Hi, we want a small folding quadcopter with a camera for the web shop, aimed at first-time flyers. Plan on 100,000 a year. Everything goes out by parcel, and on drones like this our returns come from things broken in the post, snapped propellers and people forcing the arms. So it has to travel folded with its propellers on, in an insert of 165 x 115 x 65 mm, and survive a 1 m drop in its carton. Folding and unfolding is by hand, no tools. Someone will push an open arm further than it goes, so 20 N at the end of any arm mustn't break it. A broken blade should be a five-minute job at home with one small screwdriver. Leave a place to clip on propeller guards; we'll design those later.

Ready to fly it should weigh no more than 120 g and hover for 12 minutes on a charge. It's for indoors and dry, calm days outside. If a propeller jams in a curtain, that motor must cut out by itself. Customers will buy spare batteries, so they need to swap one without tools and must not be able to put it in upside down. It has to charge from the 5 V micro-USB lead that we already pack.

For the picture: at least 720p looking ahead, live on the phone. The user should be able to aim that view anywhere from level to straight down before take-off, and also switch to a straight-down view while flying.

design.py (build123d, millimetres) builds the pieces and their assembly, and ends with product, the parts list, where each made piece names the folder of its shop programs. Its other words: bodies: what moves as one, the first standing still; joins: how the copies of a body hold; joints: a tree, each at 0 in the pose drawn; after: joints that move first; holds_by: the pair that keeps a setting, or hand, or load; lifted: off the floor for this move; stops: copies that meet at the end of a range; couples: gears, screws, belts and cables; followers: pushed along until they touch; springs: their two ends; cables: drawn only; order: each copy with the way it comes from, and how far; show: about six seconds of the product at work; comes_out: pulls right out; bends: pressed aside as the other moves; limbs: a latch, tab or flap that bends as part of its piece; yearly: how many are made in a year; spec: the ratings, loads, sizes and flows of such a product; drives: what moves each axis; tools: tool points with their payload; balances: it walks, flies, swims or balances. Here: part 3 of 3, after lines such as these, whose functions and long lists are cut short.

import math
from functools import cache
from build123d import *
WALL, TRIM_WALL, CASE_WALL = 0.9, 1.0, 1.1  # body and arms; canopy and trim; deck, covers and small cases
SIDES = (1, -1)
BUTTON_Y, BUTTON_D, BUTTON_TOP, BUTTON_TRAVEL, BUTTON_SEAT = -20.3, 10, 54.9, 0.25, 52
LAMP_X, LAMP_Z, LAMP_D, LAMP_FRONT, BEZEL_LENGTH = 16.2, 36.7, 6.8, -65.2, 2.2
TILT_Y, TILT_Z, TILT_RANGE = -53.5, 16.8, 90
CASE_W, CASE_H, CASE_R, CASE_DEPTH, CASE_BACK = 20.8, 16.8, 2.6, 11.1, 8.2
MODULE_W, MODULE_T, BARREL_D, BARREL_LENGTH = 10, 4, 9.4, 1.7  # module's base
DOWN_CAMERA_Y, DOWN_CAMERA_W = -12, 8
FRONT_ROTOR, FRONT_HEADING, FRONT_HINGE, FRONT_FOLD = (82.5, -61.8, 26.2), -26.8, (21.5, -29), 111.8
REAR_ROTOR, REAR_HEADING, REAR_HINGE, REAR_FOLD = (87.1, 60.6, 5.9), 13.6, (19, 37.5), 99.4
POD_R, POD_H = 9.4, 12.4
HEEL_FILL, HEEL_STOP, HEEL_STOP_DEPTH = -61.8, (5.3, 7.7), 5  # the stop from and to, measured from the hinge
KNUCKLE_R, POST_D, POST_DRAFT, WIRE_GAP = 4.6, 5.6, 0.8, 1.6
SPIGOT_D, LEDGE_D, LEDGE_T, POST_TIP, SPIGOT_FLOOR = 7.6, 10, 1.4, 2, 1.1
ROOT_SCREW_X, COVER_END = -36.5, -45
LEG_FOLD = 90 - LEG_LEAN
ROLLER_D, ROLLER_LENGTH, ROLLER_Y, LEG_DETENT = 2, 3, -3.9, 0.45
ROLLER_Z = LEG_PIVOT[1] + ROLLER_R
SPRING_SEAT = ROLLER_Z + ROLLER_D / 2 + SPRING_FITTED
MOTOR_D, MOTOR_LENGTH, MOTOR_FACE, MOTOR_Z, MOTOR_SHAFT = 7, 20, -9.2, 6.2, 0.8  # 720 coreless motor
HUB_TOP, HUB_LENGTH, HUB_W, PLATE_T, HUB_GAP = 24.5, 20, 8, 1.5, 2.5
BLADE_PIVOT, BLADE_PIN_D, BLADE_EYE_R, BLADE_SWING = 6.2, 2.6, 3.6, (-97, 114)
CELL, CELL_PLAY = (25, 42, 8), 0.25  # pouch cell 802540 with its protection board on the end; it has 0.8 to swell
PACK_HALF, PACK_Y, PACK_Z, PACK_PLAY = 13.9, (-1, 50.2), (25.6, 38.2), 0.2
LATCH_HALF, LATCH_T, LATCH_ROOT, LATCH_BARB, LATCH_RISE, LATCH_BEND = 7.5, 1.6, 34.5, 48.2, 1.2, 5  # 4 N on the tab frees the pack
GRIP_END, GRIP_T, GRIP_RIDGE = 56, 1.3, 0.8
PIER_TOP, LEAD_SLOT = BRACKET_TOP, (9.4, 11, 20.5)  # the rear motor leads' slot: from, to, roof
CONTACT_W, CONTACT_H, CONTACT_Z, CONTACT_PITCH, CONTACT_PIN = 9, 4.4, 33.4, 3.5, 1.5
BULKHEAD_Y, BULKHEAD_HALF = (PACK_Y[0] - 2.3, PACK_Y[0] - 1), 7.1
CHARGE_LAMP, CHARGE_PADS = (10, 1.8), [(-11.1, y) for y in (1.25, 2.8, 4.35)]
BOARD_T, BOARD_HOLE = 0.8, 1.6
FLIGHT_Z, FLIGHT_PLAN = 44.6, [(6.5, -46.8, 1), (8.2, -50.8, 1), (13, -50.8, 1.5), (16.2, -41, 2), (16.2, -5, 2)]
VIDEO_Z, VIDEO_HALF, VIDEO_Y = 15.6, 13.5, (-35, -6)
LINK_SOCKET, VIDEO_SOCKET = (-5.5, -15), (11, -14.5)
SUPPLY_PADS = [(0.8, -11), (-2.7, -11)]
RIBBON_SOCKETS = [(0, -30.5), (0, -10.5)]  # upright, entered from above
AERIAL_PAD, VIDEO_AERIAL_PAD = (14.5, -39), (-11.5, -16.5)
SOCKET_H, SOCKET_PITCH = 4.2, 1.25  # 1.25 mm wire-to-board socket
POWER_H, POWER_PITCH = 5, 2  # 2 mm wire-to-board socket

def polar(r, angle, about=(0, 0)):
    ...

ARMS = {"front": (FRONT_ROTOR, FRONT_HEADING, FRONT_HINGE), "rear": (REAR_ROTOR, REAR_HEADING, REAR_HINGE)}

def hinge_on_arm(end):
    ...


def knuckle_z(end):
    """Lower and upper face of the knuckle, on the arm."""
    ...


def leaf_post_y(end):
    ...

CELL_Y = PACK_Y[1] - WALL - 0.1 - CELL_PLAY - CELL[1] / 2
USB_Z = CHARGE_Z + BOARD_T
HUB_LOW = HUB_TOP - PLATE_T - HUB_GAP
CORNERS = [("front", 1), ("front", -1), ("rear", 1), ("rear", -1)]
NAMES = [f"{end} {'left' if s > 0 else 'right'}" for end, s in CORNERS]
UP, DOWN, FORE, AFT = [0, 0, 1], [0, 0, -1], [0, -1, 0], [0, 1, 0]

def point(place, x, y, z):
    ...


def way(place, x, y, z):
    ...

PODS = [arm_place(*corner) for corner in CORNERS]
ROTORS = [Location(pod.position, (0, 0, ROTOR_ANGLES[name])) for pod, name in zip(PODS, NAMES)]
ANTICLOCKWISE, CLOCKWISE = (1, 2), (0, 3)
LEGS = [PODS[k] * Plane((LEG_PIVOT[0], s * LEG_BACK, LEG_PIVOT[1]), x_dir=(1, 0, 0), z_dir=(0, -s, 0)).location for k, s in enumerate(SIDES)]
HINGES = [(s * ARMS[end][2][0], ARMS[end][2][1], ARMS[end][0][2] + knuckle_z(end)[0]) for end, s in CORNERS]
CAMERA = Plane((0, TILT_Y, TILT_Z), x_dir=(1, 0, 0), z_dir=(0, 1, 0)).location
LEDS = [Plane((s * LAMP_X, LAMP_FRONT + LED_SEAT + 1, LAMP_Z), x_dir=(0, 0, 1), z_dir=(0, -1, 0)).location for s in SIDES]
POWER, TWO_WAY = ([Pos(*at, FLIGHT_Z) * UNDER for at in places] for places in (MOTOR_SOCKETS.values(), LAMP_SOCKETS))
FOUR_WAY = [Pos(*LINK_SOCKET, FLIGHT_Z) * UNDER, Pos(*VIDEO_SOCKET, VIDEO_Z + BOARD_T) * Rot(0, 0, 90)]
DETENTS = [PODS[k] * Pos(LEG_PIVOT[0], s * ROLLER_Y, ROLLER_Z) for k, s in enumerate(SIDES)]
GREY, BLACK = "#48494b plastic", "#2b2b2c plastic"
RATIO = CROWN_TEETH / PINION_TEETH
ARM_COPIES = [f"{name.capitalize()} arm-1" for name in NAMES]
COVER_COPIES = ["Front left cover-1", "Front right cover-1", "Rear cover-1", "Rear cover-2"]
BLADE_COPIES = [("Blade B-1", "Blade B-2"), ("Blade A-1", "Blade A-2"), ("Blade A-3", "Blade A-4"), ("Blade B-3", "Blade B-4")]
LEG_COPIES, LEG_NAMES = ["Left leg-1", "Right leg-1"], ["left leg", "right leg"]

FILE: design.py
# Rotor and blade angles at which the arms fold without the blades meeting anything.
STOWED = [(20, 90, -92), (-20, -90, 92), (40, -1, 10), (-40, 1, -10)]


def made(name, material="ABS", finish=GREY, **more):
    return {name: {"folder": name.lower().replace(" ", "_"), "material": material, "finish": finish, **more}}


def bought(name, what, finish, material, grams):
    return {name: {"bought": what, "finish": finish, "material": material, "grams": grams}}


def copies(name, *numbers):
    return [f"{name}-{n}" for n in numbers]


def put(names, side=None, travel=20):
    return {"put": [names] if isinstance(names, str) else names, **({"from": side, "travel": travel} if side else {})}


def group(name, steps, side, travel):
    return [{"group": name, "steps": steps}, put("@" + name, side, travel)]


def cable(d, colour, points):
    """Through points (body, place); its way at each follows from its neighbours."""
    places = [Vector(*p) for _, p in points]
    ways = [((places[min(k + 1, len(places) - 1)] - p).normalized() if k < len(places) - 1 else Vector()) + ((p - places[k - 1]).normalized() if k else Vector()) for k, p in enumerate(places)]
    return {"d": d, "finish": f"{colour} plastic", "through": [[body, [round(v, 2) for v in p], [round(v, 3) for v in w.normalized()]] for (body, _), p, w in zip(points, places, ways)]}


def into_plug(place, x, high=SOCKET_H):
    return [("body", point(place, x, 0, high + z)) for z in (4, 1)]


def motor_lead(k, n):
    """From the motor along the arm, under the knuckle and round its spigot, then in a slack loop to the board. The rear ones lie over the leaf's edge and in the pier's fork."""
    (end, s), body, side = CORNERS[k], f"{NAMES[k]} arm", n - 0.5
    hinge, z, r = hinge_on_arm(end), knuckle_z(end)[0] - WIRE_GAP / 2 + 0.75 * side, SPIGOT_D / 2 + 0.5
    (hx, hy), low, back = ARMS[end][2], ARMS[end][0][2] + z, MOTOR_FACE - MOTOR_LENGTH
    if end == "front":
        arm_way = [(back, 2 * side, MOTOR_Z), (back - 3, side - 1.6, MOTOR_Z + side / 2), (ROOT_SCREW_X, -3.1, 5.6 + side), (-48, -3, 3.5 + side), (-57, -2.8, z + 1.3), (HEEL_FILL + 1, -2.6, z),
                   (*polar(r + 0.4, -45, hinge), z), (*polar(r, -90, hinge), z)]
        body_way = [(*polar(r + 0.2, 200, (hx, hy)), low), (13.5, hy + 1, low), (9, hy + 6.5 - n, low + 1), (5 + n, hy + 5.5, low + 4)]
    else:
        arm_way = [(back, 2 * side, MOTOR_Z), (back - 3, side + 1.6, MOTOR_Z + side / 2), (ROOT_SCREW_X, 3.05, 6 + side), (-48, 3, 6.5 + side), (-57, 2.2, 7.3 + side), (-64, 0.9, z + 0.3),
                   (*polar(r + 1.2, 66, hinge), z), (*polar(r, 105, hinge), z)]
        fork = sum(LEAD_SLOT[:2]) / 2 - 0.75 * side
        body_way = [(*polar(r + 0.3, 152, (hx, hy)), low), (11.5 - n, hy - 1, low), (fork, hy - 6, 15), (fork, leaf_post_y(end)[0], LEAD_SLOT[2] - 1), (fork, 17, 20), (fork, 6, 15), (fork + 1, -4, 20)]
    points = [(body, point(PODS[k], x, s * y, z)) for x, y, z in arm_way] + [("body", (s * x, y, z)) for x, y, z in body_way]
    return cable(0.7, (("white", "black"), ("red", "blue"))[k in CLOCKWISE][s * side < 0], points + into_plug(POWER[k], s * side * POWER_PITCH, POWER_H))


def link_lead(n):
    """90 long, with a loop stowed in the nose: it is plugged in while the lower shell lies beside the frame."""
    x = (n - 1.5) * SOCKET_PITCH
    loop = [(-3, -19, 34.5), (0, -28, 34.5), (0, -48, 35.6), (0, -51.5, 33.3), (0, -48, 31), (0, -32, 31.5), (1, -25, 31.5)]
    return cable(0.6, ("black", "white", "yellow", "red")[n], into_plug(FOUR_WAY[0], x)[::-1] + [("body", (at[0] + 0.55 * x, *at[1:])) for at in loop]
                 + [("body", (7, VIDEO_SOCKET[1] - 3 - x, 29.5))] + into_plug(FOUR_WAY[1], -x))


def lamp_lead(k, n):
    s, side = SIDES[k], 2 * n - 1
    way_out = [point(LEDS[k], side * 1.25, 0, -4), (s * (LAMP_X - 1.5), -50, LAMP_Z + side * 0.8 - 0.6), (s * 9, -46, 33.4 + side * 0.5)]
    return cable(0.5, ("red", "black")[s * side < 0], [("body", p) for p in way_out] + into_plug(TWO_WAY[k], s * side * SOCKET_PITCH / 2))


def arm_steps(k):
    n, name, outward = k + 1, NAMES[k], way(PODS[k], 1, 0, 0)
    steps = [put(ARM_COPIES[k]), put(f"Bush-{2 * n}", DOWN, 16), put(f"Pod cap-{n}", UP, 6),
             *group(f"{name} wheel", [put(f"Rotor shaft-{n}"), put(f"Crown wheel-{n}", DOWN, 14)], DOWN, 22),
             *group(f"{name} motor", [put([f"Motor-{n}", f"Motor rotor-{n}"]), put(f"Pinion-{n}", outward, 6)], DOWN, 14),
             *group(f"{name} cover", [put(COVER_COPIES[k]), put([f"Bush-{2 * n - 1}", f"Motor pad-{n}"], UP, 10)], DOWN, 12),
             put(copies("Small screw", 3 * n - 2, 3 * n - 1, 3 * n), DOWN, 14)]
    if k < 2:
        front, back = way(LEGS[k], 0, 0, 1), way(LEGS[k], 0, 0, -1)
        steps += [put(f"Leg spring-{n}", DOWN, 14), put(f"Leg roller-{n}", DOWN, 10),  # the roller is held in until the leg's groove covers its end
                  put(LEG_COPIES[k], front, 14), put(f"Washer-{n}", back, 16), put(f"Small screw-{12 + n}", back, 18)]
    return group(f"{name} arm", steps, DOWN, 45)


def propeller_steps(k):
    n = k + 1
    return [put(f"Hub-{n}", UP, 8), put(f"Hub screw-{2 * n - 1}", way(ROTORS[k], 1, 0, 0), 12),
            put(list(BLADE_COPIES[k]), UP, 12), put(f"Hub plate-{n}", UP, 8), put(f"Hub screw-{2 * n}", UP, 8)]


def stowed(*corners):
    pose = {}
    for k in corners:
        pose.update({f"{NAMES[k]} rotor": STOWED[k][0], f"{NAMES[k]} blade 1": STOWED[k][1], f"{NAMES[k]} blade 2": STOWED[k][2]})
    return pose


def corner_joints(k):
    (end, s), name, n = CORNERS[k], NAMES[k], k + 1
    first = {LEG_NAMES[k % 2]: LEG_FOLD, **stowed(k % 2)}
    if end == "rear":
        first.update({f"{NAMES[k - 2]} fold": FRONT_FOLD, **stowed(k)})
    return [
        {"name": f"{name} fold", "type": "hinge", "on": "body", "moves": f"{name} arm", "at": HINGES[k], "axis": [0, 0, s if end == "front" else -s],
         "range": [0, FRONT_FOLD if end == "front" else REAR_FOLD], "after": first, "holds_by": [f"Detent leaf-{n}", ARM_COPIES[k]]},
        {"name": f"{name} rotor", "type": "hinge", "on": f"{name} arm", "moves": f"{name} rotor", "at": point(PODS[k], 0, 0, MOTOR_Z), "axis": UP},
        {"name": f"{name} motor", "type": "hinge", "on": f"{name} arm", "moves": f"{name} motor", "at": point(PODS[k], MOTOR_FACE, 0, MOTOR_Z), "axis": way(PODS[k], 1, 0, 0)},
        *[{"name": f"{name} blade {b + 1}", "type": "hinge", "on": f"{name} rotor", "moves": f"{name} blade {b + 1}", "at": point(ROTORS[k], SIDES[b] * BLADE_PIVOT, 0, HUB_LOW + HUB_GAP / 2),
           "axis": UP, "range": [*BLADE_SWING] if k in ANTICLOCKWISE else [-BLADE_SWING[1], -BLADE_SWING[0]]} for b in range(2)],
    ]


SOCKET_COPIES, PLUG_COPIES = ([*copies(f"Motor {half}", 1, 2, 3, 4), *copies(f"Two-way {half}", 1, 2)] for half in ("socket", "plug"))
FOLDS, FLAT_OUT = [f"{name} fold" for name in NAMES], {f"{name} rotor": 1440 if k in ANTICLOCKWISE else -1440 for k, name in enumerate(NAMES)}

product = {
    "name": "Folding camera quadcopter",
    "yearly": 100000,
    "balances": True,
    "pieces": {
        **made("Frame"), **made("Top cover"), **made("Lower shell"), **made("Button"),
        **made("Fascia", finish="#a9abae paint"), **made("Lamp bezel", finish="chrome"), **made("Lamp lens", "PC", "clear"),
        **made("Light strip", "PC", "#f5a63c plastic"), **made("Detent leaf", "acetal (POM)", BLACK, flexible=True),
        **made("Front left arm"), **made("Front right arm"), **made("Rear left arm"), **made("Rear right arm"),
        **made("Front left cover"), **made("Front right cover"), **made("Rear cover"), **made("Left leg"), **made("Right leg"),
        **made("Pod cap", finish="#7d7f82 paint"), **made("Pinion", "PA6", "white plastic"), **made("Crown wheel", "acetal (POM)", "white plastic"),
        **made("Rotor shaft", "stainless steel 304", "stainless steel"), **made("Leg spring", "spring steel", "steel"),
        **made("Hub", finish=BLACK), **made("Hub plate", finish=BLACK), **made("Blade A", "PP", BLACK), **made("Blade B", "PP", BLACK),
        **made("Camera bracket"), **made("Pivot cap"), **made("Camera case"), **made("Camera back"), **made("Camera bezel", finish="#a9abae paint"),
        **made("Battery tray"), **made("Battery lid"),
        **made("Flight board", "FR4", "green"), **made("Video board", "FR4", "green"), **made("Charge board", "FR4", "green"), **made("Barometer foam", "foam", "black foam"),
        **bought("Motor", "coreless motor 720, 3.7 V 6 W, knurled shaft", "nickel steel", "steel", 3.5), **bought("Motor rotor", "coreless motor 720, 3.7 V 6 W, knurled shaft", "steel", "steel", 0.07),
        **bought("Bush", "oiled sintered bronze bush 1.5 x 4 x 2", "bronze", "sintered bronze", 0.14),
        **bought("Front camera", "camera module 720p JPEG with 24-way ribbon, 2.8 V 0.15 W", "black plastic", "ABS", 0.6),
        **bought("Camera lens", "camera module 720p JPEG with 24-way ribbon, 2.8 V 0.15 W", "#27305a glass", "glass", 0.05),
        **bought("Down camera", "camera module VGA with 24-way ribbon, 2.8 V 0.1 W", "black plastic", "ABS", 0.4),
        **bought("Cell", "lithium polymer cell 802540, 3.7 V 800 mAh 25C, with protection circuit and thermistor", "aluminium", "aluminium", 16),
        **bought("Pack socket", "battery socket, two-way, 3.5 pitch, 15 A, 30 A peak", "black plastic", "PA6", 0.4),
        **bought("Contact block", "battery pin header, two-way, 3.5 pitch, 15 A, 30 A peak", "black plastic", "PA6", 0.4),
        **bought("USB socket", "USB micro-B socket, 5 V 1.8 A", "nickel steel", "steel", 0.2),
        **bought("Motor socket", "board socket, two-way, 2.0 pitch, 4.7 A", "white plastic", "PA6", 0.13), **bought("Motor plug", "crimp plug, two-way, 2.0 pitch, 4.7 A", "white plastic", "PA6", 0.09),
        **bought("Switch", "tact switch 4.2 x 3.2 x 2.5, 1.6 N, with return spring", "black plastic", "PA6", 0.04),
        **bought("Switch plunger", "tact switch 4.2 x 3.2 x 2.5, 1.6 N, with return spring", "white plastic", "PA6", 0.01),
        **bought("Two-way socket", "board socket, two-way, 1.25 pitch, 2 A", "white plastic", "PA6", 0.06), **bought("Two-way plug", "crimp plug, two-way, 1.25 pitch, 2 A", "white plastic", "PA6", 0.04),
        **bought("Four-way socket", "board socket, four-way, 1.25 pitch, 2 A", "white plastic", "PA6", 0.1), **bought("Four-way plug", "crimp plug, four-way, 1.25 pitch, 2 A", "white plastic", "PA6", 0.07),
        "LED": {"bought": "LED 3", "finish": "clear"},
        "Friction ring": {"bought": "ORING 2.8x1"},
        "Motor pad": {"bought": "FOOT 5x2"},
        **bought("Washer", "shim washer 1.5 x 6 x 0.3", "zinc steel", "steel", 0.06),
        "Leg roller": {"bought": "ISO2338 2x3"},
        "Body screw": {"bought": "TAPPING 1.7x5", "finish": "blackened steel"},
        "Small screw": {"bought": "TAPPING 1.2x4", "finish": "blackened steel"},
        "Hub screw": {"bought": "TAPPING 1.2x3.5", "finish": "blackened steel"},
    },
    "bodies": {
        "body": ["Frame-1"],
        **{f"{name} arm": [ARM_COPIES[k], COVER_COPIES[k], f"Pod cap-{k + 1}", f"Motor-{k + 1}", f"Motor pad-{k + 1}", *copies("Bush", 2 * k + 1, 2 * k + 2), *copies("Small screw", 3 * k + 1, 3 * k + 2, 3 * k + 3),
                           *copies("Leg spring", k + 1) * (k < 2)] for k, name in enumerate(NAMES)},
        **{f"{name} rotor": [f"{piece}-{k + 1}" for piece in ("Rotor shaft", "Crown wheel", "Hub", "Hub plate")] + copies("Hub screw", 2 * k + 1, 2 * k + 2) for k, name in enumerate(NAMES)},
        **{f"{name} motor": [f"Motor rotor-{k + 1}", f"Pinion-{k + 1}"] for k, name in enumerate(NAMES)},
        **{f"{name} blade {b + 1}": [BLADE_COPIES[k][b]] for k, name in enumerate(NAMES) for b in range(2)},
        **{name: [LEG_COPIES[k], f"Washer-{k + 1}", f"Small screw-{13 + k}"] for k, name in enumerate(LEG_NAMES)},
        **{f"{name} roller": [f"Leg roller-{k + 1}"] for k, name in enumerate(LEG_NAMES)},
        "camera": ["Camera case-1", "Camera back-1", "Camera bezel-1", "Front camera-1", "Camera lens-1"],
        "battery": ["Battery tray-1", "Battery lid-1", "Cell-1", "Pack socket-1", "Charge board-1", "USB socket-1"],
        "button": ["Button-1", "Switch plunger-1"],  # the button only rests on the plunger, and can lift to the collar
    },
    "joins": [
        *[[f"{a}-{n}", f"{b}-{n}", "press"] for n in range(1, 5) for a, b in (("Pinion", "Motor rotor"), ("Crown wheel", "Rotor shaft"))],
        *[[copy, holder, "press"] for k in range(4) for copy, holder in ((f"Bush-{2 * k + 1}", COVER_COPIES[k]), (f"Bush-{2 * k + 2}", ARM_COPIES[k]))],
        *[[f"Pod cap-{k + 1}", ARM_COPIES[k], "glue"] for k in range(4)],
        *[[f"{a}-{n}", b.format(n), "glue"] for n in (1, 2) for a, b in (("Lamp bezel", "Fascia-1"), ("Lamp lens", "Lamp bezel-{}"), ("LED", "Fascia-1"), ("Pivot cap", "Camera bracket-1"))],
        ["Light strip-1", "Top cover-1", "glue"], ["Front camera-1", "Camera case-1", "glue"], ["Camera back-1", "Camera case-1", "glue"], ["Camera bezel-1", "Camera case-1", "glue"],
        # The pads and the foam are self-adhesive, and the cell and the lower camera lie on double-sided tape
        *[[f"Motor pad-{k + 1}", COVER_COPIES[k], "glue"] for k in range(4)],
        ["Barometer foam-1", "Top cover-1", "glue"], ["Cell-1", "Battery tray-1", "glue"], ["Charge board-1", "Battery tray-1", "glue"], ["Down camera-1", "Lower shell-1", "glue"],
        ["Battery lid-1", "Battery tray-1", "weld"],  # by ultrasound, on an energy director that melts away
        ["Switch-1", "Flight board-1", "solder"], ["Four-way socket-1", "Flight board-1", "solder"], ["Four-way socket-2", "Video board-1", "solder"],
        *[[socket_copy, "Flight board-1", "solder"] for socket_copy in SOCKET_COPIES], ["USB socket-1", "Charge board-1", "solder"],
        # The plugs hold by their contacts' springs and a friction lock, and pull out by hand
        *[[*pair, "press"] for pair in zip(PLUG_COPIES, SOCKET_COPIES)],
        *[[f"Four-way plug-{n}", f"Four-way socket-{n}", "press"] for n in (1, 2)],
    ],
    "joints": [
        *[joint for k in range(4) for joint in corner_joints(k)],
        *[{"name": name, "type": "hinge", "on": f"{NAMES[k]} arm", "moves": name, "at": point(LEGS[k], 0, 0, 0), "axis": way(PODS[k], 0, 1, 0), "range": [0, LEG_FOLD],
           "holds_by": [f"Leg roller-{k + 1}", LEG_COPIES[k]], "lifted": True} for k, name in enumerate(LEG_NAMES)],
        *[{"name": f"{name} roller", "type": "slide", "on": f"{NAMES[k]} arm", "moves": f"{name} roller", "at": point(DETENTS[k], 0, 0, 0), "axis": UP, "range": [0, LEG_DETENT + 0.1]}
          for k, name in enumerate(LEG_NAMES)],
        {"name": "camera tilt", "type": "hinge", "on": "body", "moves": "camera", "at": [0, TILT_Y, TILT_Z], "axis": [1, 0, 0], "range": [0, TILT_RANGE], "holds_by": ["Friction ring-1", "Camera case-1"]},
        {"name": "battery", "type": "slide", "on": "body", "moves": "battery", "at": [0, CELL_Y, PACK_Z[0]], "axis": AFT, "range": [0, 50], "comes_out": True,
         "after": {"battery latch": LATCH_BEND}, "holds_by": ["Battery lid-1", "Frame-1"]},
        {"name": "button", "type": "slide", "on": "body", "moves": "button", "at": [0, BUTTON_Y, BUTTON_SEAT], "axis": DOWN, "range": [0, BUTTON_TRAVEL], "holds_by": ["Switch-1", "Switch plunger-1"]},
    ],
    "limbs": [{"name": "battery latch", "of": "Battery lid-1", "box": [[-LATCH_HALF - 0.3, LATCH_ROOT, PACK_Z[1] - LATCH_T - 0.3], [LATCH_HALF + 0.3, GRIP_END + 0.3, PACK_Z[1] + 2]],
               "at": [0, LATCH_ROOT, PACK_Z[1] - LATCH_T / 2], "axis": [-1, 0, 0], "range": [0, LATCH_BEND]}],
    "followers": [{"joint": f"{name} roller", "between": [f"Leg roller-{k + 1}", LEG_COPIES[k]], "toward": -1} for k, name in enumerate(LEG_NAMES)],
    "springs": [{"copy": f"Leg spring-{k + 1}", "from": [f"{NAMES[k]} arm", point(DETENTS[k], 0, 0, SPRING_SEAT - ROLLER_Z)], "to": [f"{name} roller", point(DETENTS[k], 0, 0, ROLLER_D / 2)]}
                for k, name in enumerate(LEG_NAMES)],
    "bends": [[f"Detent leaf-{k + 1}", ARM_COPIES[k]] for k in range(4)],
    "stops": [
        *[{"joint": fold, "at": 0, "between": [ARM_COPIES[k], "Lower shell-1"]} for k, fold in enumerate(FOLDS)],
        *[{"joint": name, "at": 0, "between": [LEG_COPIES[k], COVER_COPIES[k]]} for k, name in enumerate(LEG_NAMES)],
        {"joint": "camera tilt", "at": 0, "between": ["Camera case-1", "Lower shell-1"]},
        {"joint": "battery", "at": 0, "between": ["Battery tray-1", "Lower shell-1"]},
        *[{"joint": "button", "at": at, "between": ["Switch plunger-1", "Switch-1"]} for at in (0, BUTTON_TRAVEL)],
    ],
    "couples": [{"follows": f"{name} motor", "drive": f"{name} rotor", "ratio": RATIO, "between": [f"Pinion-{k + 1}", f"Crown wheel-{k + 1}"]} for k, name in enumerate(NAMES)],
    # At 3.7 V each motor stalls at 2.1 mN m and 4 A, and runs free at 66,000 rpm; 5 to 1, less 12 % in teeth and bushes.
    # With the cell's sag, a rotor lifts 41 g at 7,650 rpm and 1.7 A when the cell is full, and 33 g when it is low; the aircraft hovers at 6,250 rpm, on 1.2 A a motor.
    "drives": [{"joint": f"{name} rotor", "by": [f"Motor-{k + 1}", f"Motor rotor-{k + 1}"], "rated": 0.0038, "peak": 0.009, "speed": 45000, "brake": False} for k, name in enumerate(NAMES)],
    "tools": [{"on": "Front camera-1", "at": point(CAMERA, 0, 0, -CASE_DEPTH), "payload_kg": 0}],
    # Rails: VBAT 3.7 V, 7.6 A at full throttle and 16.7 A with all four motors stalled, from the 20 A cell through the pack socket and contact block to flight board J1.
    #   VMOT, the same, behind the main switch Q8, feeds the motors and the lamps. VSW, 0.8 A, behind Q5, feeds the regulator and the video board.
    #   The button turns both switches on, and the processor holds them.
    #   3.0 V, 0.1 A, from U5, for processor, inertial sensor, barometer and radio.
    #   Video board: 3.3 V 0.4 A from a regulator behind a 4 V boost converter that works down to 2.5 V; 2.8 V and 1.2 V for the cameras.
    #   Charge board: 5 V 0.5 A from the USB socket, which is reached with the pack out; three wires to the cell, one of them for its thermistor.
    # Motors, 1.7 A each and 4 A at stall: Q1 to Q4 with flywheel diodes, 4.7 A sockets J2 to J5, two leads through each arm. No brakes and no encoders.
    #   The processor reads a shunt under each switch, and stops a motor that takes over 2.5 A for 0.3 s.
    # Lamps, 12 mA each: Q6, sockets J6 and J7. Video board: four wires from J8. Cameras: a ribbon each. Aerials: 31 mm wires.
    # Stop: the app's stop drops all four gates. The button, held for 2 s, resets the processor through U6 without firmware: the gates fall, and Q5 and Q8 open as it is let go.
    "cables": [
        *[motor_lead(k, n) for k in range(4) for n in range(2)],
        *[lamp_lead(k, n) for k in range(2) for n in range(2)],
        *[link_lead(n) for n in range(4)],
        *[cable(1.6, colour, [("body", p) for p in ((math.copysign(CONTACT_PITCH / 2, x), BULKHEAD_Y[0] - 2, CONTACT_Z), (x, y + 1.7, CONTACT_Z + 1.7), (x, y, CONTACT_Z + 5.7), (x, y, FLIGHT_Z))]) for (x, y), colour in zip(SUPPLY_PADS, ("red", "black"))],
        *[cable(1.4, colour, [("battery", p) for p in ((s * 10.5, CELL_Y - CELL[1] / 2, CONTACT_Z), (s * 9, 3.8, CONTACT_Z), (s * CONTACT_W / 2, 2.4, CONTACT_Z))]) for s, colour in zip(SIDES, ("red", "black"))],
        *[cable(0.5, colour, [("battery", p) for p in ((x + 0.8 * (n - 1), CELL_Y - CELL[1] / 2, USB_Z + 3.2 - 0.6 * n), (x + 0.3 * (n - 1), y + 1.3, USB_Z + 2.8 - 0.6 * n), (x, y, USB_Z))])
          for n, ((x, y), colour) in enumerate(zip(CHARGE_PADS, ("red", "yellow", "black")))],
        # The cameras' ribbons are flat, 12.5 wide
        cable(0.2, "orange", [("camera", point(CAMERA, 0, 0, z)) for z in (CASE_WALL - CASE_DEPTH + MODULE_T, CASE_BACK - 0.3)]
              + [("body", p) for p in ((0, -43.7, 19), (0, -43.5, 23), (0, -41, 27.5), (0, -35.5, 28.5), (0, RIBBON_SOCKETS[0][1] - 0.5, 25.5), (0, RIBBON_SOCKETS[0][1] - 0.5, VIDEO_Z + BOARD_T + 1))]),
        cable(0.2, "orange", [("body", p) for p in ((0, DOWN_CAMERA_Y + DOWN_CAMERA_W / 2, 13), (0, -5.8, 13.3), (0, -4.4, 15.5), (0, -4.4, 25), (0, -7, 27.5),
                                                    (0, RIBBON_SOCKETS[1][1] + 0.5, 25), (0, RIBBON_SOCKETS[1][1] + 0.5, VIDEO_Z + BOARD_T + 1))]),
        cable(0.6, "white", [("body", p) for p in ((*AERIAL_PAD, FLIGHT_Z + BOARD_T), (AERIAL_PAD[0] + 0.5, AERIAL_PAD[1] + 3, 49), (AERIAL_PAD[0] + 1, AERIAL_PAD[1] + 28, 50))]),
        cable(0.6, "black", [("body", p) for p in ((*VIDEO_AERIAL_PAD, VIDEO_Z + BOARD_T), (VIDEO_AERIAL_PAD[0] - 2, VIDEO_AERIAL_PAD[1] + 2, 20), (-15, VIDEO_AERIAL_PAD[1] + 28, 21))]),
    ],
    "order": [
        put("Frame-1"),
        *group("flight board", [put("Flight board-1"), put([*SOCKET_COPIES, "Four-way socket-1"], DOWN, 8), put(["Switch-1", "Switch plunger-1"], UP, 6)], UP, 20),
        put(copies("Small screw", 15, 16, 17, 18), UP, 12),
        *group("top cover", [put("Top cover-1"), put("Light strip-1", DOWN, 16), put(["Button-1", "Barometer foam-1"], DOWN, 16)], UP, 16),
        put(copies("Small screw", 21, 22, 23, 24), DOWN, 40),
        # From here the frame lies on its back: all loose parts drop into it, and everything in the lower shell is screwed or glued.
        *group("nose", [put("Fascia-1"), put(copies("Lamp bezel", 1, 2), FORE, 6), put(copies("Lamp lens", 1, 2), FORE, 6), put(copies("LED", 1, 2), AFT, 14)], DOWN, 32),
        put(["Contact block-1", *copies("Detent leaf", 1, 2, 3, 4)], DOWN, 25),
        *[step for k in range(4) for step in arm_steps(k)],
        put([*PLUG_COPIES, "Four-way plug-1"], DOWN, 45),
        *group("lower shell", [
            put("Lower shell-1"), put("Down camera-1", UP, 25),
            *group("video board", [put("Video board-1"), put("Four-way socket-2", UP, 6), put("Four-way plug-2", UP, 6)], UP, 20),
            put(copies("Small screw", 19, 20), UP, 22),
            *group("camera bracket", [
                put("Camera bracket-1"),
                *group("camera", [put("Camera case-1"), put(["Front camera-1", "Camera lens-1"], AFT, 14), put("Camera back-1", AFT, 6), put("Camera bezel-1", FORE, 4)], FORE, 16),
                *[put(f"{piece}-{n + 1}", [s, 0, 0], 12) for n, s in enumerate(SIDES) for piece in ("Friction ring", "Pivot cap")]], DOWN, 28),
            put(copies("Small screw", 25, 26), DOWN, 28)], DOWN, 35),
        put(copies("Body screw", 1, 2, 3, 4), DOWN, 32),
        *[step for k in range(4) for step in propeller_steps(k)],
        *group("battery", [put("Battery tray-1"), *group("charge board", [put("Charge board-1"), put("USB socket-1", UP, 4)], UP, 12),
                           put(["Cell-1", "Pack socket-1"], UP, 12), put("Battery lid-1", UP, 7)], AFT, 52),
    ],
    "show": [
        {"move": {"button": BUTTON_TRAVEL}, "seconds": 0.2},
        {"move": {"button": 0}, "light": True, "seconds": 0.2},
        {"move": {**FLAT_OUT, "camera tilt": TILT_RANGE}, "seconds": 1.8, "steady": True},
        {"move": {"camera tilt": 0, **{name: LEG_FOLD for name in LEG_NAMES}, **{joint: value + FLAT_OUT.get(joint, 0) for joint, value in stowed(0, 1, 2, 3).items()}}, "seconds": 0.8},
        {"move": {fold: FRONT_FOLD for fold in FOLDS[:2]}, "seconds": 0.9},
        {"move": {fold: REAR_FOLD for fold in FOLDS[2:]}, "seconds": 0.9},
        {"move": {fold: 0 for fold in FOLDS[2:]}, "seconds": 0.6},
        {"move": {fold: 0 for fold in FOLDS[:2]}, "seconds": 0.6},
        {"move": {**dict.fromkeys(LEG_NAMES, 0), **{joint: FLAT_OUT.get(joint, 0) for joint in stowed(0, 1, 2, 3)}}, "seconds": 0.4},
    ],
    "spec": {"grams": 95, "size": [None, None, 55], "volts": 3.7, "watts": 15, "run_hours": 0.2,
             "loads": [*[{"on": f"Hub-{k + 1}", "newtons": 0.45, "way": UP} for k in range(4)],  # thrust; then a hand that opens each arm against its stop
                       *[{"on": ARM_COPIES[k], "newtons": 20, "at": point(PODS[k], 0, 0, POD_H / 2), "way": way(PODS[k], 0, -s if end == "front" else s, 0)} for k, (end, s) in enumerate(CORNERS)]]},
}
